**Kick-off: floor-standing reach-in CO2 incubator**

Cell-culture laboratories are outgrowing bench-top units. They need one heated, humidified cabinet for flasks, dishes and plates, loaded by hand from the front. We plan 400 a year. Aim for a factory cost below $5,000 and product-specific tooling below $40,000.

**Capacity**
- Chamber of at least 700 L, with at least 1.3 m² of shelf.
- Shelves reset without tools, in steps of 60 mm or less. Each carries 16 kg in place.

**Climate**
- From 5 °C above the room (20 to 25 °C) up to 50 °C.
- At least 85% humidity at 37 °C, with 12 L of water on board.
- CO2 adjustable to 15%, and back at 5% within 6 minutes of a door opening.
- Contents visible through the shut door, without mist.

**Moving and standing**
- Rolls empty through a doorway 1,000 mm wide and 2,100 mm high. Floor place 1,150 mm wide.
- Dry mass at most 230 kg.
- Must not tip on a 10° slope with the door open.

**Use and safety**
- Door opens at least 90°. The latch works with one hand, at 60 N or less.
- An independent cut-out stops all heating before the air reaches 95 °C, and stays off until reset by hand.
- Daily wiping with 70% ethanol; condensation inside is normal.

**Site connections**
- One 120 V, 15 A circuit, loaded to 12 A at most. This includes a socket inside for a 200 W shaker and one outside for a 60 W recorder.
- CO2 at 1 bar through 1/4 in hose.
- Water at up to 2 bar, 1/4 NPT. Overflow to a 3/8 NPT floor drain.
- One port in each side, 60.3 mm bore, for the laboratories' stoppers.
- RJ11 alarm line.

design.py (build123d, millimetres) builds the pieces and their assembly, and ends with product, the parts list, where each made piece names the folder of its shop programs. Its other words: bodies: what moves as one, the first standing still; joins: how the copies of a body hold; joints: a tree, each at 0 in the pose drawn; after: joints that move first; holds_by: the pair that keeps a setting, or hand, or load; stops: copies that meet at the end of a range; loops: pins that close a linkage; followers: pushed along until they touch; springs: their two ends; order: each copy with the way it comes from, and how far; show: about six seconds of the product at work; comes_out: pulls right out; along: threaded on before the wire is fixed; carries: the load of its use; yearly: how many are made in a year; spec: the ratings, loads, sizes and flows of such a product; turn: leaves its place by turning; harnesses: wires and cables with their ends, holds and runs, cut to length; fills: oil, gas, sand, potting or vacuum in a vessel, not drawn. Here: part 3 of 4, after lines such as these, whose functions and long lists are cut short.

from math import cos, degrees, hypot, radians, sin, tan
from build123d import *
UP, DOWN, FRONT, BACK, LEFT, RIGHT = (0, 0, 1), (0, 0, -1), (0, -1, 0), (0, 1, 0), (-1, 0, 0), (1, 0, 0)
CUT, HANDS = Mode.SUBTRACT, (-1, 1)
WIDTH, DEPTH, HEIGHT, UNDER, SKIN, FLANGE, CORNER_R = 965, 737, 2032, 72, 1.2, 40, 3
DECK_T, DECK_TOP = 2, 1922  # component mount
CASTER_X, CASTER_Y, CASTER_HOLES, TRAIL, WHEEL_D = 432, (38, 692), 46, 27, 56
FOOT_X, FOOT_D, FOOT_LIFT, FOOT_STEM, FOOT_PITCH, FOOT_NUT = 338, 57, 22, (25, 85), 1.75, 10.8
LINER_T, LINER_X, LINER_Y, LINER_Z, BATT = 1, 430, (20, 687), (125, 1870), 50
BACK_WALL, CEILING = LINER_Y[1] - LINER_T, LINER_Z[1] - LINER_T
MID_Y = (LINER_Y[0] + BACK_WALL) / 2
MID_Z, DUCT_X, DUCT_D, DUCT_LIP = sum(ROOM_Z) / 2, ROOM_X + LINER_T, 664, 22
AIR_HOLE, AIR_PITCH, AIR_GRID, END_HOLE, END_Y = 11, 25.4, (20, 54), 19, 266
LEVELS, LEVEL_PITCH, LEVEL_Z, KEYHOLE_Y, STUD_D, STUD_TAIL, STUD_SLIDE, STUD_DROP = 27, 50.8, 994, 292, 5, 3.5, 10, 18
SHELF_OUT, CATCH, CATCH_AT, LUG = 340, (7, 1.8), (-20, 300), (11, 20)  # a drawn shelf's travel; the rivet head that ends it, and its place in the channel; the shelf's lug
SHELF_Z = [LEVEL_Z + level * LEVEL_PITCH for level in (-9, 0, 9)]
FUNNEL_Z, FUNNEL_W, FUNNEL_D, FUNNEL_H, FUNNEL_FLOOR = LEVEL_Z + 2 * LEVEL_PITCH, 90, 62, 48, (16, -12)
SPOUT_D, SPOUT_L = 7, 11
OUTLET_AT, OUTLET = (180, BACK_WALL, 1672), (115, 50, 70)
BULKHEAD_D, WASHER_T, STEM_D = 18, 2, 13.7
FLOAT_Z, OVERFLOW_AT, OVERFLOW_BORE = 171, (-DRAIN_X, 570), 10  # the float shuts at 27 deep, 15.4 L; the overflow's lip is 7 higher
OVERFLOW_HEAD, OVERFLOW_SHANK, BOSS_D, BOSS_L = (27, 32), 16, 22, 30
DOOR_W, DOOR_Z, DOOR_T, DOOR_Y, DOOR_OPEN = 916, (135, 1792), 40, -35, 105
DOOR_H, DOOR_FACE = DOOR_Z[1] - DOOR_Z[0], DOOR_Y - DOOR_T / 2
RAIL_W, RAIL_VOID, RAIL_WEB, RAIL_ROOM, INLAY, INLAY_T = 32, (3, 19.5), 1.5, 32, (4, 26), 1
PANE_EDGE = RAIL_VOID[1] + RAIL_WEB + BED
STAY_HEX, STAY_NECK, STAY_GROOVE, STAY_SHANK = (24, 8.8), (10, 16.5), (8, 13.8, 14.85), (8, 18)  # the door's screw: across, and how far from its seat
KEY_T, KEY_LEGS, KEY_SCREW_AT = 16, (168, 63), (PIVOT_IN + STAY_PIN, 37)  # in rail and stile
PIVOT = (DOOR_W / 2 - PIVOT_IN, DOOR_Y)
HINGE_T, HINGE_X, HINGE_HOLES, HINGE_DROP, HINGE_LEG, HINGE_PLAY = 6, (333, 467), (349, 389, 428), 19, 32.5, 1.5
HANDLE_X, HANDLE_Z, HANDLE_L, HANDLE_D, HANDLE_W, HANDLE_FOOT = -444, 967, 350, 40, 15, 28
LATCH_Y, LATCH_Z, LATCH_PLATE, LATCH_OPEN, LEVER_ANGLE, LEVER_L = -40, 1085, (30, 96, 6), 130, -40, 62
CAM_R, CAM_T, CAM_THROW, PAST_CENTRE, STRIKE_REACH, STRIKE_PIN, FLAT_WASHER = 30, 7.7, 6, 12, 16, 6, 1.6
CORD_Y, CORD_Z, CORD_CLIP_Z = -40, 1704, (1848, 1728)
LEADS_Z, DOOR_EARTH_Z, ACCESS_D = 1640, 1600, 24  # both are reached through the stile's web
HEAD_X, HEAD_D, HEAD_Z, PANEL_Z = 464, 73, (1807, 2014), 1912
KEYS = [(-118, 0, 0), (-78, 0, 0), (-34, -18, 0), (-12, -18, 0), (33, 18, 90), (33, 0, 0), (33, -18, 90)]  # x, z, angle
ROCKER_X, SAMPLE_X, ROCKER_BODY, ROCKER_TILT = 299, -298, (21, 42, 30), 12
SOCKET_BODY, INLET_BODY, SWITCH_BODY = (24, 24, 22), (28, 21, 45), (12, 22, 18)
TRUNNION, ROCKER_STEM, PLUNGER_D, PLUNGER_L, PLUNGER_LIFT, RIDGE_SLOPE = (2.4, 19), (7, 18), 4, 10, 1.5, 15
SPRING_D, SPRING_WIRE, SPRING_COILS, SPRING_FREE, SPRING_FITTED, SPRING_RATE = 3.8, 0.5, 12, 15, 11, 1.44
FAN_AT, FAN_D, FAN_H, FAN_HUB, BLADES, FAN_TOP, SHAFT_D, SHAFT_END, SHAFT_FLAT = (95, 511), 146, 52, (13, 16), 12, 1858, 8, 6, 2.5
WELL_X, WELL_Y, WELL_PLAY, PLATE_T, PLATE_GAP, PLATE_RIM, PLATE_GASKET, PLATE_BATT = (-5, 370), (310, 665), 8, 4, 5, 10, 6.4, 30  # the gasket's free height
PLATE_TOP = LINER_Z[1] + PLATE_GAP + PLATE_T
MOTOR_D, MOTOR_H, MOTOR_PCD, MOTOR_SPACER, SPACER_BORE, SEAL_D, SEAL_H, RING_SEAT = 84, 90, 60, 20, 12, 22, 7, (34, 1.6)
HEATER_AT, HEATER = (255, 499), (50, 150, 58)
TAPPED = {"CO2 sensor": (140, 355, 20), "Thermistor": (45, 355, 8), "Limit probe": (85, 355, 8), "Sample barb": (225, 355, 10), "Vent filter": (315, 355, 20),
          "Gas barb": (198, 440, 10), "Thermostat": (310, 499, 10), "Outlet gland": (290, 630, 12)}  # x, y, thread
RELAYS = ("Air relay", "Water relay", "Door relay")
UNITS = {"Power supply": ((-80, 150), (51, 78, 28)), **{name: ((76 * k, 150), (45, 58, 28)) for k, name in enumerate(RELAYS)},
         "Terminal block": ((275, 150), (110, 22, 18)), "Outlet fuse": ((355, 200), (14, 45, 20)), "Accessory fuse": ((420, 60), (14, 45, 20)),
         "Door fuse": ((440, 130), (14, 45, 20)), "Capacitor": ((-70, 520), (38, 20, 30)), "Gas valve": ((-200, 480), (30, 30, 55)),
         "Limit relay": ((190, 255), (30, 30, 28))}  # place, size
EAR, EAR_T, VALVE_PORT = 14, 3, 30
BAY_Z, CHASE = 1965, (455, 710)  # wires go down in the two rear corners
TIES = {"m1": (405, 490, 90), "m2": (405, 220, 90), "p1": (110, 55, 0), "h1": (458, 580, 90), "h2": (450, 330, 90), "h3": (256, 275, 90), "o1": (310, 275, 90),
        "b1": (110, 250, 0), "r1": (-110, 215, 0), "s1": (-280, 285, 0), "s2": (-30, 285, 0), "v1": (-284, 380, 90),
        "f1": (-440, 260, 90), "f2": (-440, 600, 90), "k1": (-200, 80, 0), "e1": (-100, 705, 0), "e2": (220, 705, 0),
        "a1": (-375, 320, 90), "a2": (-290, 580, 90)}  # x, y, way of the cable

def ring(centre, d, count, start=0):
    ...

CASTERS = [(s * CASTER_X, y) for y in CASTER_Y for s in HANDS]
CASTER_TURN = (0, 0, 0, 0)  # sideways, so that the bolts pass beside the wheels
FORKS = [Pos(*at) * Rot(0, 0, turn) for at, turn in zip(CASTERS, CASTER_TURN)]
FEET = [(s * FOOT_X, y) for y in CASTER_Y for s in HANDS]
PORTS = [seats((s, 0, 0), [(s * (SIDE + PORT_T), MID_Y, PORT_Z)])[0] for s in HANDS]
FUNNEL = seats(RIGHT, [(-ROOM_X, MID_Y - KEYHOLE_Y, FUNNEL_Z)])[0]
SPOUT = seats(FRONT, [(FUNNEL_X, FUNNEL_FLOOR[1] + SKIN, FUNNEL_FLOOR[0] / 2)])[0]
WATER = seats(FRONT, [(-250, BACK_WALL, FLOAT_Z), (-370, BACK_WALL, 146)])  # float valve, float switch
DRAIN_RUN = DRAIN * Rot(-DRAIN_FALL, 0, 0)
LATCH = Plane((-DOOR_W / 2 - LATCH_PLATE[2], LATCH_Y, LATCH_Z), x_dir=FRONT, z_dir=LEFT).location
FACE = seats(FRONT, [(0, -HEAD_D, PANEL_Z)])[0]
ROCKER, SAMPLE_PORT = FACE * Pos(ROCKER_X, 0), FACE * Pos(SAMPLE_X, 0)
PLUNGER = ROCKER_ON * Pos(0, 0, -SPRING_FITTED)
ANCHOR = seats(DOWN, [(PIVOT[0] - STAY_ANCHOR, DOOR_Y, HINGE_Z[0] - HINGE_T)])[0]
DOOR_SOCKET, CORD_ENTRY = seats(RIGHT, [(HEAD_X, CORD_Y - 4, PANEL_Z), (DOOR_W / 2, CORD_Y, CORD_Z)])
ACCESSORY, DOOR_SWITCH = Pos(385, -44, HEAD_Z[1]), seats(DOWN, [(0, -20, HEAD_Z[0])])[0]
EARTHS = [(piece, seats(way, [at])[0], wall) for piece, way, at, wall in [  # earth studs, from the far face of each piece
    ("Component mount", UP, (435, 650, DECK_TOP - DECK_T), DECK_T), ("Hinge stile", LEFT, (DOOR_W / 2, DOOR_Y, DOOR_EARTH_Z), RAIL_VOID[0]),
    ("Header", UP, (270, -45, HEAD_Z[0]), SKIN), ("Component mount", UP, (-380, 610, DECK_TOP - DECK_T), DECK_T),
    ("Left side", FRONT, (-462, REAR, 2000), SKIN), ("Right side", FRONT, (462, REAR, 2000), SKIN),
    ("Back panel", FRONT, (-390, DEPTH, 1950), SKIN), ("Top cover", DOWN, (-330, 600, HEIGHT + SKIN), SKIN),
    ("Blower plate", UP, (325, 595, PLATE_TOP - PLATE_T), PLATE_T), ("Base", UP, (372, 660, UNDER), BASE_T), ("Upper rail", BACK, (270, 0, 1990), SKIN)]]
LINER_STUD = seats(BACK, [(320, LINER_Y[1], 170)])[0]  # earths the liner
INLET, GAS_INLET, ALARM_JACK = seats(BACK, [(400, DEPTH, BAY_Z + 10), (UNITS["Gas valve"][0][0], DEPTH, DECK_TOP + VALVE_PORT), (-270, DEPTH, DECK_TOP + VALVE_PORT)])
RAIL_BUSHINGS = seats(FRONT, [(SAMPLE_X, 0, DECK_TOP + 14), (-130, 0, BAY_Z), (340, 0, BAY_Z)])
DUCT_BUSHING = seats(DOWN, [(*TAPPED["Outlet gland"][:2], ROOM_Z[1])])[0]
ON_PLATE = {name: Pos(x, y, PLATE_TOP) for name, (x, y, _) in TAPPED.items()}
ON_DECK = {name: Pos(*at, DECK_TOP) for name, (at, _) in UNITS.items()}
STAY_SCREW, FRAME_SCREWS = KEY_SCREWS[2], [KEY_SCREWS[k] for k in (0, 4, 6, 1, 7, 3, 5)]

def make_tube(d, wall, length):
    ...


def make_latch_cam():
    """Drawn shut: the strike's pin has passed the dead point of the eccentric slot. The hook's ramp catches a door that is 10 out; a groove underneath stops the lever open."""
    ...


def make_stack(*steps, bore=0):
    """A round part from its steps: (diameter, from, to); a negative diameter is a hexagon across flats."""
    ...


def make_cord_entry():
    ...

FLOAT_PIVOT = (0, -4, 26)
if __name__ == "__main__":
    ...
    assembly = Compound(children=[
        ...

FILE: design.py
        LATCH * make_tube(16, 3.8, FLAT_WASHER),  # Cam washer-1
        LATCH * Pos(0, 0, FLAT_WASHER) * make_latch_cam(),  # Latch cam-1
        LATCH * Pos(0, 0, FLAT_WASHER + CAM_T) * make_tube(16, 3.8, 0.5),  # Wave washer-1
        LATCH * make_stack((6, -9.5, 0), (8, 0, 10), (13, 10, 15.5)),  # Cam screw-1
        CORD_ENTRY * make_cord_entry(),  # Cord entry-1
    ])


def copies(name, *numbers):
    """copies("Pin", 3) gives Pin-1 to Pin-3; copies("Pin", 4, 6) gives Pin-4 to Pin-6."""
    return [f"{name}-{k}" for k in range(numbers[0] if numbers[1:] else 1, numbers[-1] + 1)]


def ones(*names):
    return [name + "-1" for name in names]


def put(what, way=None, travel=0):
    what = [what] if isinstance(what, str) else what
    return {"put": what, "from": way, "travel": travel} if way else {"put": what}


def lead(what, *path):
    return {"put": [what] if isinstance(what, str) else what, "path": path}


def group(name, *steps):
    return {"group": name, "steps": steps}


def made(material, finish, *names, **more):
    return {n: {"folder": n.lower().replace(" ", "_"), "material": material, "finish": finish, **more} for n in names}


def bought(what, finish, *names, **more):
    return {n: {"bought": what, "finish": finish, **more} for n in names}


def thread(d, pitch, z0, z1, male=True, at=(0, 0)):
    return {"male": male, "d": d, "pitch": pitch, "from": [*at, z0], "to": [*at, z1]}


def joined(how, to, *names):
    return [[name, to, how] for name in names]


def hinge(name, on, place, axis, **more):
    return {"name": name, "type": "hinge", "on": on, "moves": name, "at": place, "axis": axis, **more}


def spot(place, x=0, y=0, z=0):
    return [round(v, 2) for v in (place * Pos(x, y, z)).position]


CREAM, STEEL, BRIGHT, BLACK, ZINC = "#e4e1cd paint", "stainless steel", "aluminium", "black plastic", "zinc steel"
CASTER, MOTOR, TACT = "swivel caster 56 mm with brake, polyamide wheel, 150 kg", "PSC motor 120 V 25 W, six-pole", "tact switch 6 x 6 with cap, 2.5 N"
BREAKER = f"two-pole rocker circuit breaker 15 A, 6 N, with its spring: wire {SPRING_WIRE}, outer {SPRING_D}, free length {SPRING_FREE}, {SPRING_COILS} active coils, {SPRING_RATE} N/mm"
FLOAT, SWITCH = "float valve 1/4 NPT, 7 bar, 1.5 mm seat", "lever door switch"
GLAZING = "sealed triple glazing unit 28 mm, toughened safety glass, with film heater 120 V 135 W"
SIDES = list(zip((1, 2), (LEFT, RIGHT)))
DOOR = (ones("Heated pane", "Hinge stile", "Latch stile", "Hinge trim", "Latch trim", "Handle", "Latch plate", "Nut plate", "Cam washer", "Wave washer", "Cam screw", "Cord entry", "Stay screw", "Stay clip", "Stop pin")
        + [c for n in ("Pane", "Short glazing channel", "Long glazing channel", "Door rail", "Bush", "Short trim", "Short gasket", "Long gasket", "Handle screw", "Handle washer") for c in copies(n, 2)]
        + [c for n in ("Short spacer", "Long spacer", "Corner key", "Latch screw") for c in copies(n, 4)] + copies("Frame screw", 7) + ["Cord clip-2", "Earth stud-2", "Earth nut-2"])
ROUND = [("Short", 1, DOWN), ("Short", 2, UP), ("Long", 1, RIGHT), ("Long", 2, LEFT)]  # the members of a mitred frame
MEMBERS = ["Door rail-1", "Door rail-2", "Hinge stile-1", "Latch stile-1"]
TRIMS = ["Short trim-1", "Short trim-2", "Hinge trim-1", "Latch trim-1"]
UNIT_COPIES = {name: f"Heater relay-{RELAYS.index(name) + 1}" if name in RELAYS else name + "-1" for name in UNITS}
DUCTS = ones("Left duct", "Right duct")
PANEL_PARTS = copies("Mode lamp", 4) + copies("Red lamp", 2) + ones("Message display", "Numeric display")


# Wiring and hoses

def end(on, by, at, out, pins="1", row=RIGHT, pitch=8):
    """Wire ends in a row, centred on a point."""
    first = (len(pins.split()) - 1) / 2
    return {"on": on, "by": by, "at": at, "out": out, "pins": {pin: list(Vector(at) + Vector(row) * pitch * (k - first)) for k, pin in enumerate(pins.split())}}


def terminal(unit, way, by, pins, x=0, pitch=8):
    """Terminals on the front, back, left or top of a unit on the component mount."""
    (x0, y0), (w, d, h) = UNITS[unit]
    return end(UNIT_COPIES[unit], by, [x0 + x + way[0] * w / 2, y0 + way[1] * d / 2, DECK_TOP + (h if way == UP else h - 8)], way, pins, RIGHT if way[1] else BACK, pitch)


def lug(k, out):
    # A ring terminal on an earth stud: the paint is masked there, and the nut is tightened once the wire is laid
    _, place, wall = EARTHS[k - 1]
    return {"on": f"Earth stud-{k}", "by": "ring M4", "at": spot(place, z=wall), "out": out, "row": list(Plane(place).z_dir)}


def inline(by, at, out, mates, **more):
    """One half of a plug pair that lies loose."""
    return {"by": by, "at": at, "out": out, "mates": mates + ".pair", **more}


def plug(ref, board="Control board-1"):
    return {"board": board, "ref": ref}


def ties(d, *names):
    return {n: {"tie": f"Tie mount-{list(TIES).index(n) + 1}", "at": [*TIES[n][:2], DECK_TOP + 6 + d / 2], "along": BACK if TIES[n][2] else RIGHT} for n in names}


def split_at(at, along):
    return {"at": at, "along": along}


def chase(s, d):
    """Tapes down a rear corner of the cabinet."""
    return {f"c{k}": {"by": "tape", "on": f"Side batt-{1 + (s > 0)}", "at": [s * CHASE[0], LINER_Y[1] + d / 2, z], "along": UP} for k, z in enumerate((1700, 1000, 300), 1)}


def wires(size, *rows):
    """Each row: net, from, to, colour, amps."""
    return [[net, a, b, f"{size} {colour}", float(amps)] for net, a, b, colour, amps in map(str.split, rows)]


def harness(name, ends, holds, runs, after="@upper rail", **conductors):
    return {"name": name, "after": after, "ends": ends, "holds": holds, "runs": runs, **conductors}


def hose(name, a, b, *run):  # a clamp at each barb isn't drawn
    return harness(name, {"a": a, "b": b}, {}, [["a", *run, "b"]], cables=[{"kind": "vinyl hose, 1/4 in bore", "d": 9.5, "from": "a", "to": "b"}])


def barb_end(on, at, out):
    return {"on": on, "by": "fitting", "at": at, "out": out}


BLOCK = "Terminal block"
HEADER_PAIR, GLASS_PAIR = [225, -35, 1975], [DOOR_W / 2 - sum(RAIL_VOID) / 2, DOOR_Y + 6, 1545]  # where the header and the glazing unplug, with slack to hold them off
HOSE_X, HOSE_Y = -(DUCT_X + LINER_X) / 2, MID_Y - END_Y  # the fill hose, in the left plenum
HARNESSES = [
    harness("Mains", {
        "inlet": end("Mains inlet-1", "spade 6.3", spot(INLET, z=-INLET_BODY[2]), FRONT, "L PE N"), "stud": lug(1, FRONT), "plate": lug(9, RIGHT), "rail": lug(11, RIGHT),
        "block": terminal(BLOCK, FRONT, "ferrule", "L N PE", 30), "fuse": terminal("Accessory fuse", UP, "spade 6.3", "in out", pitch=24),
        "relay": terminal("Door relay", FRONT, "ferrule", "out", 12.5), "glass": terminal("Door fuse", UP, "spade 6.3", "in out", pitch=24),
        "pair": inline("Mega-Fit 2x4", HEADER_PAIR, RIGHT, "Header mains", fitted_in_place=True)},
        {**ties(9, "m1", "m2"), "y1": split_at([405, 560, 1940], FRONT), "y2": split_at([345, 75, 1958], FRONT)},
        [["inlet", 135, "y1"], ["stud", 95, "y1"], ["plate", 130, [355, 592, 1930], "y1"], {"via": ["y1", 75, "m1", 280, "m2", 170, "y2"], "cover": "ties"}, ["y2", 85, "block"], ["y2", 90, "fuse"],
         ["y2", 130, "glass"], ["y2", 210, "relay"], ["y2", 115, "rail"], ["y2", 195, spot(RAIL_BUSHINGS[2]), "pair"]],
        wires=wires("AWG14", "L0 inlet.L pair.1 black 10.8", "N0 inlet.N pair.2 white 10.8", "L pair.3 block.L black 10.8", "N pair.4 block.N white 10.8",
                    "PE inlet.PE stud.1 green-yellow 0", "PE stud.1 block.PE green-yellow 0", "PE block.PE plate.1 green-yellow 0")
        + wires("AWG16", "LA fuse.out pair.5 brown 0.6", "LD glass.out pair.6 violet 1.2", "N block.N pair.7 white 1.8", "PE plate.1 rail.1 green-yellow 0", "PE rail.1 pair.8 green-yellow 0")
        + wires("AWG18", "L block.L fuse.in black 0.6", "DOOR_L relay.out glass.in violet 1.2")),
    harness("Header mains", {
        "pair": inline("Mega-Fit 2x4", HEADER_PAIR, LEFT, "Mains"), "header": lug(3, RIGHT),
        "breaker": end("Breaker-1", "spade 6.3", spot(ROCKER, z=-ROCKER_BODY[2]), BACK, "L0 N0 N L", UP, 10),
        "outlet": end("Accessory outlet-1", "spade 4.8", spot(ACCESSORY, z=-SOCKET_BODY[2]), DOWN, "L PE N"),
        "door": end("Door socket-1", "spade 4.8", spot(DOOR_SOCKET, z=-SOCKET_BODY[2]), LEFT, "L PE N", UP)},
        {"y": split_at([345, -35, 1875], RIGHT)},
        [{"via": ["pair", 305, [160, -35, 1925], [230, -35, 1868], "y"], "cover": "ties"}, ["y", 80, "breaker"], ["y", 120, "outlet"], ["y", 100, "door"], ["y", 100, "header"]], "Panel screw-1",
        wires=wires("AWG14", "L0 pair.1 breaker.L0 black 10.8", "N0 pair.2 breaker.N0 white 10.8", "L breaker.L pair.3 black 10.8", "N breaker.N pair.4 white 10.8")
        + wires("AWG16", "LA pair.5 outlet.L brown 0.6", "LD pair.6 door.L violet 1.2", "N pair.7 outlet.N white 1.8", "PE pair.8 outlet.PE green-yellow 0")
        + wires("AWG18", "N outlet.N door.N white 1.2", "PE outlet.PE header.1 green-yellow 0", "PE header.1 door.PE green-yellow 0")),
    harness("Earth bonds", {"mount": lug(4, BACK), "left": lug(5, RIGHT), "right": lug(6, LEFT), "back": lug(7, UP), "cover": lug(8, BACK)},
            {**ties(3, "e1", "e2"), "y": split_at([-350, 690, 1965], RIGHT)},
            [["mount", 95, "y"], ["y", 130, "left"], ["y", 85, "back"], ["y", 170, "cover"], ["y", 265, "e1", 330, "e2", 275, [340, 705, 2000], "right"]],
            wires=wires("AWG14", "PE mount.1 left.1 green-yellow 0", "PE mount.1 back.1 green-yellow 0", "PE left.1 right.1 green-yellow 0", "PE back.1 cover.1 green-yellow 0")),
    harness("Supply", {"block": terminal(BLOCK, FRONT, "ferrule", "L N PE", -35), "unit": terminal("Power supply", FRONT, "ferrule", "L N PE", pitch=9.5)},
            ties(5, "p1"), [["block", 175, "p1", 230, "unit"]],
            wires=wires("AWG18", "L block.L unit.L black 0.3", "N block.N unit.N white 0.3", "PE block.PE unit.PE green-yellow 0")),

    harness("Heaters", {
        "block": terminal(BLOCK, BACK, "ferrule", "L N PE", -16), "base": lug(10, BACK), "limit": terminal("Limit relay", UP, "spade 6.3", "in out", pitch=14),
        "liner": {"on": "Liner stud-1", "by": "ring M4", "at": spot(LINER_STUD, z=0.8), "out": RIGHT, "row": BACK},
        "air": terminal("Air relay", FRONT, "ferrule", "in out", pitch=25), "water": terminal("Water relay", FRONT, "ferrule", "in out", pitch=25),
        "glass": terminal("Door relay", FRONT, "ferrule", "in", -12.5),
        "cutout": end("Thermostat-1", "spade 6.3", spot(ON_PLATE["Thermostat"], z=14), UP, "in out", BACK, 11),
        "coil": end("Air heater-1", "spade 6.3", [*HEATER_AT, PLATE_TOP + 12], UP, "L N", BACK, 30),
        "mat": end("Reservoir heater-1", "lead", [220, BACK_WALL - 2, LINER_Z[0] - 5], BACK, "L N", pitch=4)},
        {**ties(7, "h3"), **ties(5, "h1", "h2"), **chase(1, 5), "y1": split_at([256, 215, 1940], BACK), "y2": split_at([110, 80, 1950], LEFT), "y3": split_at([275, 420, 1945], BACK),
         "y4": split_at([385, 715, 125], LEFT)},
        [["block", 52, "y1"], ["y1", 240, [196, 150, 1960], [170, 80, 1960], "y2"], ["y2", 52, "glass"], ["y2", 55, "water"], ["y2", 135, "air"], ["y1", 100, "limit"],
         ["y1", 65, "h3", 155, "y3"], ["y3", 110, "cutout"], ["y3", 105, "coil"],
         ["y3", 275, [405, 300, 1960], "h2", 253, "h1", 365, [*CHASE, DECK_TOP], "c1", 701, "c2", 701, "c3", 205, "y4"], ["y4", 195, "mat"], ["y4", 75, "base"], ["y4", 80, "liner"]],
        wires=wires("AWG16", "L block.L limit.in black 7.4", "LL limit.out cutout.in grey 7.4", "LH cutout.out air.in red 7.4")
        + wires("AWG18", "LH air.in water.in red 2.4", "LH water.in glass.in red 1.2", "AIR_L air.out coil.L brown 5",
                "WATER_L water.out mat.L orange 1.3", "N coil.N block.N white 5", "N mat.N block.N white 1.3", "PE block.PE liner.1 green-yellow 0", "PE liner.1 base.1 green-yellow 0")),
    harness("Blower", {"block": terminal(BLOCK, BACK, "ferrule", "L N PE", -43), "capacitor": terminal("Capacitor", UP, "spade 6.3", "1 2", pitch=10),
                       "motor": end("Motor-1", "lead", [FAN_AT[0] - MOTOR_D / 2, FAN_AT[1], 1965], LEFT, "L N PE 1 2", BACK, 3)},
            {**ties(4, "b1"), "y": split_at([0, 490, 1975], LEFT)}, [["motor", 65, "y"], ["y", 90, "capacitor"], ["y", 320, [20, 300, 1960], "b1", 170, "block"]],
            wires=wires("AWG18", "L block.L motor.L black 0.6", "N block.N motor.N white 0.6", "PE block.PE motor.PE green-yellow 0",
                        "CAP1 motor.1 capacitor.1 brown 0.3", "CAP2 motor.2 capacitor.2 brown 0.3")),
    harness("Inside outlet", {"block": terminal(BLOCK, BACK, "ferrule", "L N PE", 25), "fuse": terminal("Outlet fuse", UP, "spade 6.3", "in out", pitch=24),
                              "jacket": {"by": "strip", "at": [310, 240, 1935], "along": BACK},
                              "box": end("Inside outlet-1", "lead", [OUTLET_AT[0] + OUTLET[0] / 2 + 14, BACK_WALL - 22, OUTLET_AT[2]], RIGHT, "L N PE", UP, 2.5)},
            {**ties(5.7, "o1"), "y": split_at([305, 205, 1945], BACK), "gland": {"by": "Outlet gland-1", "at": spot(ON_PLATE["Outlet gland"], z=14), "along": UP}},
            [["block", 45, "y"], ["y", 60, "fuse"], ["y", 40, "jacket"], ["jacket", 36, "o1", 425, [310, 520, 1985], "gland", 260, spot(DUCT_BUSHING), "box"]], "Outlet screw-1",
            wires=wires("AWG18", "L block.L fuse.in black 1.9", "LO fuse.out jacket.1 brown 1.9", "N block.N jacket.2 blue 1.9", "PE block.PE jacket.3 green-yellow 0"),
            cables=[{"kind": "3x0.75 flex cable grey", "d": 5.7, "from": "jacket", "to": "box", "cores": [["LO", "1", "L", "brown", 1.9], ["N", "2", "N", "blue", 1.9], ["PE", "3", "PE", "green-yellow", 0]]}]),
    harness("Board supply", {"board": plug("J1"), "unit": terminal("Power supply", LEFT, "ferrule", "+ -", pitch=9.5)}, {}, [["board", 160, "unit"]],
            wires=wires("AWG22", "VIN board.1 unit.+ red 0.6", "GND board.2 unit.- black 0.6")),
    harness("Relay control", {"board": plug("J2"), "limit": terminal("Limit relay", FRONT, "spade 4.8", "+ -", pitch=12),
                              **{key: terminal(name, BACK, "ferrule", "+ -", pitch=25) for key, name in zip(("air", "water", "glass"), RELAYS)}},
            {**ties(4, "r1"), "y": split_at([-30, 222, 1940], RIGHT)}, [["board", 170, "r1", 85, "y"], ["y", 55, "air"], ["y", 130, "water"], ["y", 215, "glass"], ["y", 250, [90, 215, 1965], "limit"]],
            wires=wires("AWG22", "+12V board.1 air.+ red 0.12", "+12V air.+ water.+ red 0.11", "+12V water.+ glass.+ red 0.1", "+12V glass.+ limit.+ red 0.08",
                        "AIR board.2 air.- blue 0.02", "WATER board.3 water.- violet 0.02", "GLASS board.4 glass.- grey 0.02", "LIMIT board.5 limit.- orange 0.08")),
    harness("Sensors", {"board": plug("J4"), "probe": end("Thermistor-1", "lead", spot(ON_PLATE["Thermistor"], z=10), UP, "1 2", pitch=2),
                        "guard": end("Limit probe-1", "lead", spot(ON_PLATE["Limit probe"], z=10), UP, "1 2", pitch=2),
                        "cell": end("CO2 sensor-1", "lead", spot(ON_PLATE["CO2 sensor"], z=30), UP, "A B C", pitch=2)},
            {**ties(4, "s1", "s2"), "y": split_at([40, 315, 1950], RIGHT)}, [{"via": ["board", 130, "s1", 260, "s2", 85, "y"], "cover": "ties"}, ["y", 80, "probe"], ["y", 95, "guard"], ["y", 135, "cell"]],
            wires=wires("AWG24", "TEMP board.1 probe.1 yellow 0.001", "GND board.2 probe.2 black 0.001", "CO2A board.3 cell.A green 0.01", "CO2B board.4 cell.B white 0.01", "GND board.5 cell.C black 0.02",
                        "GUARD board.6 guard.1 orange 0.001", "GND board.7 guard.2 black 0.001")),
    harness("Remote alarm", {"board": plug("J8"), "jack": end("Alarm jack-1", "lead", spot(ALARM_JACK, z=-SOCKET_BODY[2]), FRONT, "NC COM NO", pitch=2)},
            ties(2.9, "a1", "a2"), [["board", 185, "a1", 285, "a2", 150, "jack"]], "Back screw-1",
            wires=wires("AWG24", "R_NC board.1 jack.NC yellow 0.5", "R_COM board.2 jack.COM green 0.5", "R_NO board.3 jack.NO red 0.5")),
    harness("Valve", {"board": plug("J5"), "coil": terminal("Gas valve", UP, "spade 4.8", "+ -", pitch=12)}, ties(3, "v1"), [["board", 205, [-284, 285, 1950], "v1", 175, "coil"]],
            wires=wires("AWG22", "+12V board.1 coil.+ red 0.33", "VALVE board.3 coil.- blue 0.33")),
    harness("Float switch", {"board": plug("J6"), "reed": end("Float switch-1", "lead", spot(WATER[1], z=-12), BACK, "1 2", pitch=2)}, {**ties(2.4, "f1", "f2"), **chase(-1, 2.4)},
            [["board", 180, "f1", 355, "f2", 360, [-CHASE[0], CHASE[1], DECK_TOP], "c1", 701, "c2", 701, "c3", 240, [-440, 718, 160], "reed"]],
            wires=wires("AWG24", "FLOAT board.1 reed.1 yellow 0.001", "GND board.2 reed.2 black 0.001")),
    harness("Header", {"board": plug("J3"), "panel": plug("J1", "Panel board-1"), "switch": end("Door switch-1", "spade 4.8", spot(DOOR_SWITCH, z=-SWITCH_BODY[2]), UP, "1 2", BACK, 10)},
            {**ties(4.2, "k1"), "y": split_at([-110, -25, 1885], RIGHT)},
            [{"via": ["board", 150, "k1", 395, spot(RAIL_BUSHINGS[1]), [-200, -30, 1955], [-210, -30, 1895], "y"], "cover": "ties"}, ["y", 75, "panel"], ["y", 140, "switch"]],
            wires=wires("AWG24", "GND board.1 panel.1 black 0.2", "+5V board.2 panel.2 red 0.2", "SDA board.3 panel.3 blue 0.001", "SCL board.4 panel.4 yellow 0.001",
                        "DOOR board.5 switch.1 white 0.001", "GND board.6 switch.2 black 0.001")),
    hose("Gas inlet", barb_end("Bulkhead barb-1", spot(GAS_INLET, z=-26), FRONT) | {"after": "Back screw-1"}, barb_end("Gas filter-1", spot(ON_DECK["Gas valve"], 0, 55, VALVE_PORT), BACK), 180),
    hose("Gas feed", barb_end("Gas valve-1", spot(ON_DECK["Gas valve"], 0, -31, VALVE_PORT), FRONT), barb_end("Gas barb-1", spot(ON_PLATE["Gas barb"], z=24), UP), 500, [-120, 400, 1975], [120, 420, 1995]),
    hose("Gas sample", barb_end("Bulkhead barb-2", spot(SAMPLE_PORT, z=-26), BACK), barb_end("Sample barb-1", spot(ON_PLATE["Sample barb"], z=24), UP),
         755, spot(RAIL_BUSHINGS[0]), [-200, 110, 1985], [130, 270, 1990]),
    harness("Fill hose", {"a": barb_end("Spout-1", spot(FUNNEL * SPOUT, z=SPOUT_L), DOWN), "b": {"by": "open", "at": [HOSE_X, HOSE_Y, FLOAT_Z], "out": UP}}, {},
            [["a", 935, [-DUCT_X, HOSE_Y, FUNNEL_Z - LEVEL_PITCH], [HOSE_X, HOSE_Y, LEVEL_Z - 30], "b"]], "@funnel", cables=[{"kind": "silicone hose 8x6", "d": 8, "from": "a", "to": "b"}]),
    harness("Door cord", {"plug": {"on": "Door plug-1", "by": "mould", "at": spot(DOOR_SOCKET, 0, -30, 13), "out": DOWN},
                          "entry": {"on": "Cord entry-1", "by": "mould", "at": spot(CORD_ENTRY, 0, 9, 5.5), "out": UP}},
            {f"c{k + 1}": {"by": f"Cord clip-{k + 1}", "at": [x + 5.5, CORD_Y, z], "along": UP} for k, (x, z) in enumerate(zip((HEAD_X, DOOR_W / 2), CORD_CLIP_Z))},
            [["plug", 35, "c1", 135, [500, CORD_Y, 1790], "c2", 15, "entry"]], "Door plug-1",
            cables=[{"kind": "3x0.75 flex cable black", "d": 5.7, "from": "plug", "to": "entry", "cores": [["LD", "1", "1", "brown", 1.2], ["N", "2", "2", "blue", 1.2], ["PE", "3", "3", "green-yellow", 0]]}]),
    harness("Door heater", {"entry": end("Cord entry-1", "lead", spot(CORD_ENTRY, z=-6), LEFT, "L N PE", BACK, 2.5), "frame": lug(2, UP),
                            "pair": inline("JST SM 2", GLASS_PAIR, UP, "Glazing leads", body="door")},
            {"y": split_at([447, CORD_Y, 1670], DOWN) | {"body": "door"}}, [["entry", 40, "y"], ["y", 120, [450, DOOR_Y + 10, DOOR_EARTH_Z], "pair"], ["y", 65, "frame"]], "Earth nut-2",
            wires=wires("AWG22", "LD entry.L pair.1 brown 1.2", "N entry.N pair.2 blue 1.2", "PE entry.PE frame.1 green-yellow 0")),
    harness("Glazing leads", {"film": end("Heated pane-1", "lead", [DOOR_W / 2 - PANE_EDGE, DOOR_Y, LEADS_Z], RIGHT, "L N", UP, 3),
                              "pair": inline("JST SM 2", GLASS_PAIR, DOWN, "Door heater", body="door")},
            {}, [["film", 160, [443, DOOR_Y - 10, DOOR_EARTH_Z], [445, DOOR_Y - 10, 1520], "pair"]], "Long glazing channel-1",
            wires=wires("AWG22", "LD film.L pair.1 brown 1.2", "N film.N pair.2 blue 1.2")),
]


# Handling

def act(name, joint, start, stop, grip, at, by, curve, source="worked"):
    return {"act": name, "joint": joint, "from": start, "to": stop, "grip": grip, "at": at, "hold": "Base-1", "by": by, "curve": curve, "source": source}


THUMB, GRIP = spot(LATCH * Rot(0, 0, LEVER_ANGLE), LEVER_L - 6, 0, FLAT_WASHER + CAM_T), [HANDLE_X, DOOR_FACE - HANDLE_D + 5, HANDLE_Z]
LATCH_DRAG = [ones("Latch cam", "Strike"), ones("Wave washer", "Latch cam"), "the gasket's back pressure"]
FOOT_TURNS = [round((UNDER - FOOT_NUT - FOOT_LIFT - z) * -360 / FOOT_PITCH) for z in FOOT_STEM]  # from its hexagon on the nut until it comes out; past the floor it lifts the cabinet, 13 on a full nut
CLICK = ones("Rocker plunger", "Breaker")
DOOR_DRAG = [["Bush-1", "Lower hinge-1"], "suction", "the hollow gasket's squeeze"]

product = {
    "name": "Reach-in CO2 incubator",
    "yearly": 400,
    "pieces": {
        **made("mild steel S235", CREAM, "Base", "Gusset"),
        **made("steel DC01", CREAM, "Left side", "Right side", "Back panel", "Upper rail", "Top cover", "Header"),
        **made("galvanised steel DX51D", ZINC, "Component mount", "Header angle"),
        **made("stainless steel 304", STEEL, "Liner wrap", "Liner side", "Liner front", "Duct post", "Baffle", "Scroll", "Scroll floor", "Left duct", "Right duct", "Floor plate",
               "Top duct", "Shelf", "Channel", "Funnel back", "Funnel front", "Spout", "Trough", "Trough end", "Drain tube", "Short face strip", "Long face strip",
               "Blower plate", "Lower hinge", "Upper hinge", "Stay", "Latch plate", "Nut plate", "Trap", "Overflow boss"),
        **made("stainless steel 17-4PH", STEEL, "Hinge pin"),
        **made("stainless steel 17-4PH", STEEL, "Stay screw", threads=[thread(STAY_SHANK[0], 1.25, -STAY_SHANK[1], -2.5)]),
        **made("stainless steel 304", "chrome", "Latch cam", "Strike"),
        **made("aluminium 6063-T6", BRIGHT, "Door rail", "Hinge stile", "Latch stile", "Corner key"),
        **made("aluminium 6061-T6", "chrome", "Handle"),
        **made("PVC", BLACK, "Short breaker", "Long breaker", "Short trim", "Hinge trim", "Latch trim"),
        **made("PVC", "grey plastic", "Skid"),
        **made("ABS", "light grey plastic", "Port sleeve"),
        **made("rubber EPDM", "black rubber", "Short gasket", "Long gasket", "Short glazing channel", "Long glazing channel"),
        **made("silicone", "#e0261e plastic", "Stopper"),
        **made("foam", "#c8552d plastic", "Plate gasket"),
        **made("foam", "#e8cf6a plastic", "Side batt", "Top batt", "Back batt", "Bottom batt", "Plate batt"),
        **made("acetal (POM)", BLACK, "Bush", "Motor spacer"),
        **made("PP", "white plastic", "Blower wheel"),
        **made("PC", "#5f86c8 plastic", "Panel film"),
        **made("PC", "clear", "Panel overlay", flexible=True),
        **made("brass C360", "brass", "Overflow", threads=[thread(BULKHEAD_D, 1.5, -OVERFLOW_SHANK, -3)]),
        **made("FR4", "green plastic", "Control board", "Panel board"),
        **bought(GLAZING, "clear", "Pane", "Heated pane", material="glass", grams=10500),
        **bought(GLAZING, "black rubber", "Short spacer", grams=60),
        **bought(GLAZING, "black rubber", "Long spacer", grams=110),
        **bought("TAPPING 4.2x9.5", STEEL, *[n + " screw" for n in ("Blanking", "Rail", "Angle", "Back", "Cover", "Port", "Duct", "Top duct", "Outlet", "Unit", "Header")]),
        **bought("TAPPING 4.2x32", STEEL, "Breaker screw"),
        **bought("ISO4017 M6x12", ZINC, "Caster bolt"),
        **bought("ISO4762 M6x16", STEEL, "Hinge bolt"),
        **bought("ISO7045 M3x6", ZINC, "Control screw", "Panel screw"),
        **bought("ISO7045 M4x8", STEEL, "Base screw", "Trough screw", "Strike screw", "Floor screw"),
        **bought("ISO7045 M4x8, thread lock", STEEL, "Plate screw"),
        **bought("ISO7045 M4x10, thread lock", STEEL, "Heater screw"),
        **bought("ISO7045 M4x30, thread lock", STEEL, "Motor screw"),
        **bought("ISO7380 M8x16, thread lock", STEEL, "Frame screw"),
        **bought("ISO4762 M5x16, thread lock", STEEL, "Handle screw"),
        **bought("ISO10642 M4x16", STEEL, "Latch screw"),
        **bought("ISO7379 shoulder screw 8 x 10, M6, thread lock", STEEL, "Cam screw", threads=[thread(6, 1, 0, -9.5)]),
        **bought("ISO8734 dowel pin 4 x 10, hardened", STEEL, "Stop pin", material="stainless steel 420"),
        **bought("shoulder screw 10 x 5, M8 x 6, hardened, thread lock", STEEL, "Anchor screw", material="stainless steel 420", threads=[thread(8, 1.25, 0, -HINGE_T)]),
        **bought("DIN6799 8", STEEL, "Stay clip"),
        **bought("ISO7089 M6", STEEL, "Handle washer", "Wheel washer"),
        **bought("ISO4032 M12", "steel", "Foot nut"),
        **bought("ISO4032 M4", ZINC, "Earth nut", "Liner nut"),
        **bought("round-base weld stud M4 x 12", STEEL, "Liner stud", material="stainless steel 304", threads=[thread(4, 0.7, 0.8, 12)]),
        **bought("bulkhead nut M18 x 1.5", "brass", "Bulkhead nut", grams=25, threads=[thread(BULKHEAD_D, 1.5, 0, 9, False)]),
        **bought("ISO4035 M12x1.5", "brass", "Gland nut"),
        **bought("ISO4035 M10x1", "brass", "Barb nut"),
        **bought("ISO7040 M6", STEEL, "Wheel nut"),
        **bought("CLINCH M4", ZINC, "Sheet nut"),
        **bought("CLINCH M4", STEEL, "Floor nut"),
        **bought("CLINCH M6", ZINC, "Bolt nut"),
        **bought("round-base weld nut M4 x 5", STEEL, "Plate standoff", material="stainless steel 304", threads=[thread(4, 0.7, 0, PLATE_GAP, False)]),
        **bought("STANDOFF M3x10", ZINC, "Control standoff"),
        **bought("STANDOFF M3x8", ZINC, "Panel standoff"),
        **bought("STUD M4x12", ZINC, "Earth stud"),
        **bought("NYLON M8", "white plastic", "Cam washer"),
        **bought("DIN137 M8", STEEL, "Wave washer"),
        **bought("ORING 30x2", "black rubber", "Spacer ring", material="rubber EPDM"),
        **bought("GLAND M12", "grey plastic", "Outlet gland"),
        **bought("shoulder rivet 5 mm", STEEL, "Channel stud", "Funnel stud", material="stainless steel 304", set=True),
        **bought("flat-head rivet 3.5 mm, head 7 x 1.8", STEEL, "Shelf catch", material="stainless steel 304", set=True),
        **bought("EPDM sealing washer 18 x 27 x 2.4", "black rubber", "Sealing washer", material="rubber EPDM"),
        **bought("PTFE shaft seal 8 x 22 x 7", "white plastic", "Shaft seal", material="PTFE"),
        **bought("silicone cap for a 1/4 in barb", "#b02a1e plastic", "Sample cap", material="silicone"),
        **bought("silicone lip grommet 60 x 76 x 84", "white plastic", "Port grommet", material="silicone"),
        **bought("rubber grommet 14 x 22 x 28", "black rubber", "Inlet grommet", material="rubber EPDM"),
        **bought("snap bushing 22 mm", BLACK, "Grommet", "Mount grommet", material="PA6"),
        **bought("adhesive cable tie mount 20 x 20", "white plastic", "Tie mount", material="PA6"),
        **bought("adhesive cord clip 6 mm", "white plastic", "Cord clip", material="PA6"),
        **bought("right-angle strain relief 6 mm", BLACK, "Cord entry", material="PA6"),
        **bought("levelling foot M12 x 60", ZINC, "Foot", grams=150, threads=[thread(12, FOOT_PITCH, *FOOT_STEM)]),
        **bought(CASTER, ZINC, "Caster plate", "Caster fork", grams=130),
        **bought(CASTER, BLACK, "Caster wheel", grams=70),
        **bought(MOTOR, "black paint", "Motor", grams=1400, threads=[thread(4, 0.7, 0, 12, False, spot(p)[:2]) for p in ring(Pos(), MOTOR_PCD, 4, 45)]),
        **bought(MOTOR, STEEL, "Motor shaft", grams=35, threads=[thread(SHAFT_END, 1, -FAN_HUB[1], -FAN_HUB[1] - 12)]),
        **bought("open-coil air heater on ceramics 120 V 600 W", "grey ceramic", "Air heater", grams=350, threads=[thread(4, 0.7, -PLATE_T, -14, False, (0, k * 60)) for k in HANDS]),
        **bought("silicone heater mat 120 V 150 W with thermostat and thermal fuse", "#c8552d plastic", "Reservoir heater", grams=300),
        **bought("manual-reset safety thermostat 82 C 15 A, air probe M10 x 1", BLACK, "Thermostat", grams=30, threads=[thread(10, 1, 0, -8)]),
        **bought("thermistor probe 10 k, M8 x 1", STEEL, "Thermistor", "Limit probe", grams=20, threads=[thread(8, 1, 0, -8)]),
        **bought("pleated HEPA breather vent, 12 L/min at 100 Pa, M20 x 1", "white plastic", "Vent filter", grams=25, threads=[thread(20, 1, 0, -8)]),
        **bought("thermal-conductivity CO2 sensor 0 to 20 %, M20 x 1", "brass", "CO2 sensor", grams=120, threads=[thread(20, 1, 0, -8)]),
        **bought("hose barb 1/4 in, M10 x 1", STEEL, "Gas barb", "Sample barb", grams=12, threads=[thread(10, 1, 0, -8)]),
        **bought("bulkhead hose barb 1/4 in, M10 x 1", "chrome", "Bulkhead barb", grams=18, threads=[thread(10, 1, 0, -10)]),
        **bought("solenoid valve 12 V 4 W, normally closed, 1 mm orifice", BLACK, "Gas valve", grams=150,
                 threads=[{"male": False, "d": 10, "pitch": 1, "from": [0, 15, VALVE_PORT], "to": [0, 7, VALVE_PORT]}]),
        **bought("inline gas filter 50 mm 0.3 um", "white plastic", "Gas filter", grams=20, threads=[thread(10, 1, 0, -7)]),
        **bought(FLOAT, "white plastic", "Float valve", grams=60, threads=[thread(BULKHEAD_D, 1.5, 0, -14)]),
        **bought(FLOAT, "white plastic", "Float", grams=20),
        **bought("side-mount reed float switch", "white plastic", "Float switch", grams=25, threads=[thread(BULKHEAD_D, 1.5, 0, -14)]),
        **bought("compression fitting 10 mm to 3/8 NPT female", "brass", "Drain fitting", grams=70),
        **bought("compression fitting 12 mm to 3/8 NPT male", "brass", "Outfall fitting", grams=70),
        **bought("enclosed power supply 120 V to 12 V 25 W", BRIGHT, "Power supply", grams=180),
        **bought("solid-state relay 10 A 240 V, input 3 to 32 V", BLACK, "Heater relay", grams=90),
        **bought("power relay 20 A 240 V, normally open, coil 12 V 0.9 W", BLACK, "Limit relay", grams=35),
        **bought("snap-in RJ11 jack with leads, for a remote alarm", BLACK, "Alarm jack", grams=10),
        **bought("bridged terminal block L, N, PE, 20 A", "grey plastic", "Terminal block", grams=80),
        **bought("covered fuse block with fuse 2.5 A", BLACK, "Outlet fuse", grams=15),
        **bought("covered fuse block with fuse 1 A", BLACK, "Accessory fuse", grams=15),
        **bought("covered fuse block with fuse 2 A", BLACK, "Door fuse", grams=15),
        **bought("motor run capacitor 3 uF 370 V", BLACK, "Capacitor", grams=35),
        **bought("filtered mains inlet IEC C14 15 A", BLACK, "Mains inlet", grams=45),
        **bought("ground-fault outlet NEMA 5-15R in a covered box", "#5a6068 paint", "Inside outlet", grams=450),
        **bought("snap-in outlet NEMA 5-15R", BLACK, "Accessory outlet", grams=12),
        **bought("snap-in three-pole socket 120 V", BLACK, "Door socket", grams=12),
        **bought("angled three-pole plug 120 V", BLACK, "Door plug", grams=20),
        **bought(BREAKER, BLACK, "Breaker", grams=45),
        **bought(BREAKER, BLACK, "Rocker", grams=5),
        **bought(BREAKER, "steel", "Rocker spring", material="spring steel", grams=0.2),
        **bought(BREAKER, "white plastic", "Rocker plunger", material="PA6 V0", grams=0.1),
        **bought(SWITCH, "white plastic", "Door switch", "Switch lever", grams=4),
        **bought(TACT, "#7c7f8c plastic", "Key switch", "Key", grams=1),
        **bought("LED 3 mm green on spacer", "#b6e85a plastic", "Mode lamp", grams=0.3),
        **bought("LED 3 mm red on spacer", "#e8857a plastic", "Red lamp", grams=0.3),
        **bought("LED display module, 10 characters, I2C, 5 V 0.4 W", "#12160c plastic", "Message display", grams=12),
        **bought("LED display module, 3 digits, I2C, 5 V 0.3 W", "#12160c plastic", "Numeric display", grams=8),
    },
    "bodies": {
        "cabinet": ["Base-1"], "door": DOOR, "stay": ["Stay-1"], "latch": ["Latch cam-1"], "blower": ones("Motor shaft", "Blower wheel", "Wheel nut") + copies("Wheel washer", 2),
        "rocker": ["Rocker-1"], "plunger": ["Rocker plunger-1"], "switch lever": ["Switch lever-1"], "float": ["Float-1"],
        **{f"{body} {k}": [f"{name}-{k}"] for body, name, n in [("shelf", "Shelf", 3), ("stopper", "Stopper", 2), ("key", "Key", 7), ("foot", "Foot", 4),
                                                               ("swivel", "Caster fork", 4), ("wheel", "Caster wheel", 4)] for k in range(1, n + 1)},
    },
    "joins": [
        *joined("weld", "Base-1", *copies("Foot nut", 4), *copies("Gusset", 4)),
        *joined("press", "Base-1", *copies("Sheet nut", 24), *copies("Bolt nut", 22)),  # nuts, studs and standoffs are clinched into their sheet
        *joined("press", "Left side-1", *copies("Sheet nut", 25, 26)), *[[f"Floor nut-{k + 1}", DUCTS[k // 4], "press"] for k in range(8)],
        *[[f"Earth stud-{k + 1}", piece + "-1", "press"] for k, (piece, _, _) in enumerate(EARTHS)],
        *joined("weld", "Liner wrap-1", *copies("Liner side", 2), "Liner front-1", "Baffle-1", "Scroll-1", "Duct post-2", "Duct post-4", "Overflow boss-1"),  # TIG
        *joined("weld", "Liner wrap-1", "Liner stud-1", *copies("Plate standoff", 12)),  # projection welds
        *joined("weld", "Liner front-1", *copies("Liner side", 2), "Duct post-1", "Duct post-3"),
        ["Scroll floor-1", "Scroll-1", "weld"], ["Trap-1", "Overflow boss-1", "weld"],
        *joined("weld", "Trough-1", *copies("Trough end", 2), "Drain tube-1"),
        *joined("weld", "Funnel front-1", "Funnel back-1", "Spout-1"),
        *joined("glue", "Base-1", *copies("Skid", 2), "Bottom batt-1"),  # contact adhesive under the batt; under the skids a bed of silicone, drawn with no thickness
        *joined("glue", "Liner wrap-1", *copies("Skid", 2), "Reservoir heater-1", "Back batt-1", "Top batt-1"),
        *[[f"Side batt-{k}", f"Liner side-{k}", "glue"] for k in (1, 2)],
        *[[f"{size} face strip-{k}", f"{size} breaker-{k}", "glue"] for size, k, _ in ROUND],
        *[[f"{size} breaker-{k}", to + "-1", "glue"] for (size, k, _), shell in zip(ROUND, ("Base", "Upper rail", "Right side", "Left side")) for to in ("Liner front", shell)],  # a bed of silicone, drawn with no thickness
        *[[f"Short {part}-{a}", f"Long {part}-{b}", "glue"] for part in ("breaker", "gasket") for a in (1, 2) for b in (1, 2)],  # sealed mitres
        *[[f"Port grommet-{k}", f"Liner side-{k}", "snap"] for k in (1, 2)], ["Plate batt-1", "Blower plate-1", "rests"],
        ["Drain fitting-1", "Drain tube-1", "crimp"], ["Outfall fitting-1", "Trap-1", "crimp"],  # a nut squeezes an olive, and can be undone
        *joined("press", "Component mount-1", *copies("Bolt nut", 23, 25), *copies("Control standoff", 6)),
        *joined("glue", "Component mount-1", *copies("Tie mount", len(TIES))),
        *[[f"Grommet-{k + 1}", sheet + "-1", "snap"] for k, sheet in enumerate(["Floor plate", "Top duct"] + 3 * ["Upper rail"])],
        *joined("snap", "Component mount-1", *copies("Mount grommet", 2)),
        *[[f"Channel stud-{k + 1}", f"Channel-{k // 2 + 1}", "stake"] for k in range(12)],
        *[[f"Shelf catch-{k}", f"Channel-{k}", "stake"] for k in range(1, 7)],
        *[[f"Channel stud-{k + 1}", DUCTS[k // 6], "rests"] for k in range(12)],  # hooked in keyholes
        *joined("stake", "Funnel back-1", *copies("Funnel stud", 2)), *joined("rests", "Left duct-1", *copies("Funnel stud", 2)),
        ["Shaft seal-1", "Motor spacer-1", "press"],  # all else that passes the blower plate or the liner is bedded in silicone sealant
        *joined("snap", "Back panel-1", *ones("Mains inlet", "Alarm jack", "Inlet grommet")),
        *joined("snap", "Header-1", *ones("Breaker", "Accessory outlet", "Door socket", "Door switch")),
        *joined("press", "Header-1", *copies("Panel standoff", 8)),
        *joined("glue", "Header-1", "Panel film-1", "Cord clip-1"), ["Panel overlay-1", "Panel film-1", "glue"],
        *joined("solder", "Panel board-1", *copies("Key switch", 7), *PANEL_PARTS),
        ["Door plug-1", "Door socket-1", "press"], ["Sample cap-1", "Bulkhead barb-2", "press"],  # both push on and pull off by hand
        ["Hinge pin-1", "Lower hinge-1", "weld"], ["Hinge pin-2", "Upper hinge-1", "weld"],
        ["Bush-1", "Corner key-2", "press"], ["Bush-2", "Corner key-3", "press"], ["Stop pin-1", "Latch plate-1", "press"], ["Stay clip-1", "Stay screw-1", "snap"],
        ["Cord entry-1", "Hinge stile-1", "snap"], ["Cord clip-2", "Hinge stile-1", "glue"],
        *[[f"{size} glazing channel-{k}", to, "glue"] for (size, k, _), rail in zip(ROUND, MEMBERS) for to in ("Pane-1", "Pane-2", rail)],  # sealant is run in once the frame is shut
        *[[f"{size} gasket-{k}", rail, "glue"] for (size, k, _), rail in zip(ROUND, MEMBERS)],
        *[[trim, rail, "glue"] for trim, rail in zip(TRIMS, MEMBERS)],
    ],
    "joints": [
        hinge("door", "cabinet", [*PIVOT, DOOR_Z[0]], UP, range=[0, DOOR_OPEN], after={"latch": LATCH_OPEN}),
        hinge("stay", "cabinet", spot(ANCHOR), UP),  # the door swings it, through 137 degrees only
        hinge("latch", "door", spot(LATCH), LEFT, range=[0, LATCH_OPEN], holds_by=["Wave washer-1", "Latch cam-1"]),
        hinge("blower", "cabinet", [*FAN_AT, FAN_TOP], UP),
        hinge("rocker", "cabinet", spot(ROCKER), RIGHT, range=[0, 2 * ROCKER_TILT], holds_by=CLICK),
        {"name": "plunger", "type": "slide", "on": "rocker", "moves": "plunger", "at": spot(PLUNGER), "axis": list(Plane(PLUNGER).z_dir), "range": [0, PLUNGER_LIFT]},
        hinge("switch lever", "cabinet", spot(DOOR_SWITCH, 0, -6.5, -5), LEFT, range=[-3, 15]),
        hinge("float", "cabinet", spot(WATER[0] * Pos(0, 0, WASHER_T), *FLOAT_PIVOT), RIGHT, range=[0, 2.5], holds_by="load"),
        *[{"name": f"shelf {k + 1}", "type": "slide", "on": "cabinet", "moves": f"shelf {k + 1}", "at": [0, MID_Y, z], "axis": FRONT, "range": [0, SHELF_OUT],
           "after": {"latch": LATCH_OPEN, "door": DOOR_OPEN}} for k, z in enumerate(SHELF_Z)],
        *[{"name": f"stopper {k}", "type": "slide", "on": "cabinet", "moves": f"stopper {k}", "at": spot(PORTS[k - 1]), "axis": way, "range": [0, 25],
           "comes_out": True, "holds_by": [f"Stopper-{k}", f"Port sleeve-{k}"]} for k, way in SIDES],
        *[{"name": f"key {k + 1}", "type": "slide", "on": "cabinet", "moves": f"key {k + 1}", "at": spot(FACE, x, z), "axis": BACK, "range": [0, 0.3]} for k, (x, z, _) in enumerate(KEYS)],
        *[{"name": f"foot {k + 1}", "type": "screw", "on": "cabinet", "moves": f"foot {k + 1}", "at": [*at, UNDER], "axis": DOWN, "pitch": FOOT_PITCH,
           "range": FOOT_TURNS, "comes_out": True} for k, at in enumerate(FEET)],
        *[hinge(f"swivel {k + 1}", "cabinet", [*at, UNDER - 9], UP) for k, at in enumerate(CASTERS)],
        *[hinge(f"wheel {k + 1}", f"swivel {k + 1}", spot(fork, TRAIL, 0, WHEEL_D / 2), [-sin(radians(turn)), cos(radians(turn)), 0]) for k, (fork, turn) in enumerate(zip(FORKS, CASTER_TURN))],
    ],
    "loops": [{"between": ["stay", "door"], "type": "slot", "at": spot(STAY_SCREW, z=11), "axis": UP, "along": LEFT}],
    "stops": [
        {"joint": "door", "at": DOOR_OPEN, "between": ones("Stay screw", "Stay")},
        *[{"joint": f"foot {k}", "at": FOOT_TURNS[0], "between": [f"Foot-{k}", f"Foot nut-{k}"]} for k in range(1, 5)],
        *[{"joint": "latch", "at": at, "between": ones("Latch cam", stop)} for at, stop in ((0, "Strike"), (LATCH_OPEN, "Stop pin"))],
        *[{"joint": f"shelf {k}", "at": 0, "between": [f"Shelf-{k}", "Liner wrap-1"]} for k in (1, 2, 3)],
        *[{"joint": f"shelf {k}", "at": SHELF_OUT, "between": [f"Shelf-{k}", f"Shelf catch-{k}"]} for k in (1, 2, 3)],
        *[{"joint": "rocker", "at": at, "between": ones("Rocker", "Breaker")} for at in (0, 2 * ROCKER_TILT)],
    ],
    "followers": [{"joint": "switch lever", "between": ["Switch lever-1", "Door rail-2"], "toward": 1}, {"joint": "plunger", "between": CLICK, "toward": -1}],
    "springs": [{"copy": "Rocker spring-1", "from": ["rocker", spot(ROCKER)], "to": ["plunger", spot(PLUNGER)]}],
    "order": [
        put("Base-1"), put(copies("Foot nut", 4), DOWN, 30), put(copies("Gusset", 4), UP, 100), put("Earth stud-10", DOWN, 20), put("Earth nut-10", UP, 20),
        *[put(copies(name, *numbers), way, 20) for name, numbers, way in [("Sheet nut", (1, 9), RIGHT), ("Sheet nut", (10, 18), LEFT), ("Sheet nut", (19, 21), FRONT),
                                                                          ("Sheet nut", (22, 24), BACK), ("Bolt nut", (1, 16), UP), ("Bolt nut", (17, 22), BACK)]],
        *[put([f"Caster {part}-{k}" for part in ("plate", "fork", "wheel")], DOWN, 30) for k in range(1, 5)],
        *[lead(copies("Caster bolt", 16)[k::4], [0, 0, -12], [30 * a, 30 * b, 0], [0, 0, -80]) for k, (a, b) in enumerate((a, b) for a in HANDS for b in HANDS)],
        put(copies("Foot", 4), DOWN, 100),
        group("trough", put("Trough-1"), *[put(f"Trough end-{k}", way, 20) for k, way in SIDES], put("Drain tube-1", BACK, 20)),
        put("@trough", list(-Plane(DRAIN_RUN).z_dir), 780), put(copies("Trough screw", 3), FRONT, 20), put("Drain fitting-1", list(Plane(DRAIN_RUN).z_dir), 30),
        put(copies("Skid", 2) + ["Bottom batt-1"], UP, 100),

        group("liner", put("Liner wrap-1"), put(copies("Plate standoff", 12), UP, 20), put("Scroll-1", DOWN, 100), put("Scroll floor-1", DOWN, 100), put("Baffle-1", RIGHT, 60),
              put(["Duct post-2", "Duct post-4"], FRONT, 700), *[put(f"Liner side-{k}", way, 30) for k, way in SIDES],
              group("front", put("Liner front-1"), put(["Duct post-1", "Duct post-3"], BACK, 50)), put("@front", FRONT, 60),
              put("Overflow boss-1", DOWN, 20), put("Trap-1", DOWN, 20), put("Liner stud-1", BACK, 20), put(ones("Liner nut", "Outfall fitting"), BACK, 30),
              *[put(f"Port grommet-{k}", way, 20) for k, way in SIDES],
              put("Reservoir heater-1", DOWN, 20), lead(copies("Sealing washer", 3), [0, -20, 20], [0, 0, 150], [0, -700, 0]), lead("Overflow-1", [0, 0, 150], [0, -700, 0]),
              *[lead(what, [0, -90, 0], [0, 0, 150], [0, -700, 0]) for what in (ones("Float valve", "Float"), "Float switch-1")], put(copies("Bulkhead nut", 2), BACK, 80),
              *[put(f"Side batt-{k}", way, 60) for k, way in SIDES], put("Back batt-1", BACK, 60), put("Top batt-1", UP, 60)),
        put("@liner", UP, 100),
        group("blower", put("Blower plate-1"), put("Earth stud-9", DOWN, 20), put("Earth nut-9", UP, 20), group("spacer", put("Motor spacer-1"), put(ones("Shaft seal", "Spacer ring"), DOWN, 20)), put("@spacer", UP, 30),
              put(ones("Motor", "Motor shaft"), UP, 80), put(copies("Motor screw", 4), DOWN, 40), *[put(name, DOWN, 60) for name in ("Wheel washer-1", "Blower wheel-1", "Wheel washer-2", "Wheel nut-1")],
              put("Air heater-1", DOWN, 30), put(copies("Heater screw", 2), UP, 20), put(ones(*TAPPED), UP, 100), put("Gland nut-1", DOWN, 90)),
        put("Plate gasket-1", UP, 100), put("@blower", UP, 160), put(copies("Plate screw", 12), UP, 60), put("Plate batt-1", UP, 160),
        group("mount", put("Component mount-1"), put(copies("Bolt nut", 23, 25), BACK, 20), put(copies("Control standoff", 6) + ["Earth stud-1", "Earth stud-4"], DOWN, 20),
              put(copies("Mount grommet", 2) + copies("Tie mount", len(TIES)) + [*UNIT_COPIES.values(), "Control board-1", "Earth nut-1", "Earth nut-4"], UP, 30),
              put(copies("Unit screw", 2 * len(UNITS)) + copies("Control screw", 6), UP, 60), put("Gas filter-1", BACK, 30)),
        put("@mount", UP, 200),
        group("left side", put("Left side-1"), put(copies("Sheet nut", 25, 26) + ["Earth stud-5"], BACK, 20), put("Earth nut-5", FRONT, 20)), put("@left side", LEFT, 60),
        group("right side", put("Right side-1"), put("Earth stud-6", BACK, 20), put("Earth nut-6", FRONT, 20)), put("@right side", RIGHT, 60),
        put(copies("Base screw", 9) + copies("Blanking screw", 4), LEFT, 20), put(copies("Base screw", 10, 18), RIGHT, 20),
        group("upper rail", put("Upper rail-1"), put("Earth stud-11", FRONT, 20), put("Earth nut-11", BACK, 20)), put("@upper rail", FRONT, 60), put(copies("Rail screw", 3) + copies("Grommet", 3, 5), FRONT, 30),
        group("back", put("Back panel-1"), put(ones("Mains inlet", "Alarm jack", "Inlet grommet", "Bulkhead barb") + ["Earth stud-7"], BACK, 60), put(["Barb nut-1", "Earth nut-7"], FRONT, 40)),
        put("@back", BACK, 80), put(copies("Back screw", 13) + copies("Base screw", 19, 21), BACK, 20),
        *[step for k, way in SIDES for step in (put(f"Port sleeve-{k}", way, 70), put(copies("Port screw", 4 * k - 3, 4 * k), way, 20), put(f"Stopper-{k}", way, 30))],
        *[group(f"duct {k}", put(DUCTS[k - 1]), put(copies("Floor nut", 4 * k - 3, 4 * k), DOWN, 20)) for k in (1, 2)],
        *[lead(f"@duct {k}", [-100 * way[0], 0, 0], [0, 0, 1.5], [0, -720, 0]) for k, way in SIDES],
        put(copies("Duct screw", 6), RIGHT, 30), put(copies("Duct screw", 7, 12), LEFT, 30),
        lead("Floor plate-1", [0, 0, 60], [0, -720, 0]), put(copies("Floor screw", 8) + ["Grommet-1"], UP, 30),
        lead("Top duct-1", [0, 0, -60], [0, -720, 0]), put(copies("Top duct screw", 8) + ["Grommet-2"], DOWN, 30),
        put("Inside outlet-1", FRONT, 700), put(copies("Outlet screw", 2), FRONT, 60),
        *[put(f"{size} breaker-{k}", FRONT, 40) for size, k, _ in ROUND], put(copies("Breaker screw", 16), FRONT, 40),
        *[put(f"{size} face strip-{k}", FRONT, 20) for size, k, _ in ROUND],
        group("door", put(["Heated pane-1"] + copies("Pane", 2) + copies("Short spacer", 4) + copies("Long spacer", 4)),
              *[put(f"{size} glazing channel-{k}", way, 30) for size, k, way in ROUND], put("Door rail-1", DOWN, 30), put("Door rail-2", UP, 30),
              group("handle stile", put("Latch stile-1"), put("Latch trim-1", FRONT, 20), put(copies("Handle washer", 2), FRONT, 20), put("Handle-1", FRONT, 20), put(copies("Handle screw", 2), BACK, 60),
                    put("Nut plate-1", UP, 760), put("Latch plate-1", LEFT, 20), put("Corner key-1", DOWN, 70), put("Corner key-4", UP, 70),
                    put(copies("Latch screw", 4) + copies("Frame screw", 4, 5) + ["Stop pin-1"], LEFT, 20)),
              group("cord stile", put("Hinge stile-1"), put(["Earth stud-2", "Cord entry-1"], RIGHT, 20), put("Earth nut-2", LEFT, 40),
                    put("Corner key-2", DOWN, 70), put("Corner key-3", UP, 70), put(copies("Frame screw", 6, 7) + ["Cord clip-2"], RIGHT, 20)),
              put("@handle stile", LEFT, KEY_LEGS[0] + 10), put("@cord stile", RIGHT, KEY_LEGS[0] + 10),  # square onto the glass, the keys entering the rails
              put(ones("Frame screw", "Stay screw", "Bush"), DOWN, 30), put(copies("Frame screw", 2, 3) + ["Bush-2"], UP, 30),
              *[put(trim, FRONT, 20) for trim in TRIMS[:3]], *[put(f"{size} gasket-{k}", BACK, 20) for size, k, _ in ROUND],
              *[put(name, LEFT, 30) for name in ones("Cam washer", "Latch cam", "Wave washer", "Cam screw")]),
        *[group(f"channel {k}", put(f"Channel-{k}"), put(copies("Channel stud", 2 * k - 1, 2 * k), LEFT if k < 4 else RIGHT, 10), put(f"Shelf catch-{k}", UP, 10)) for k in range(1, 7)],
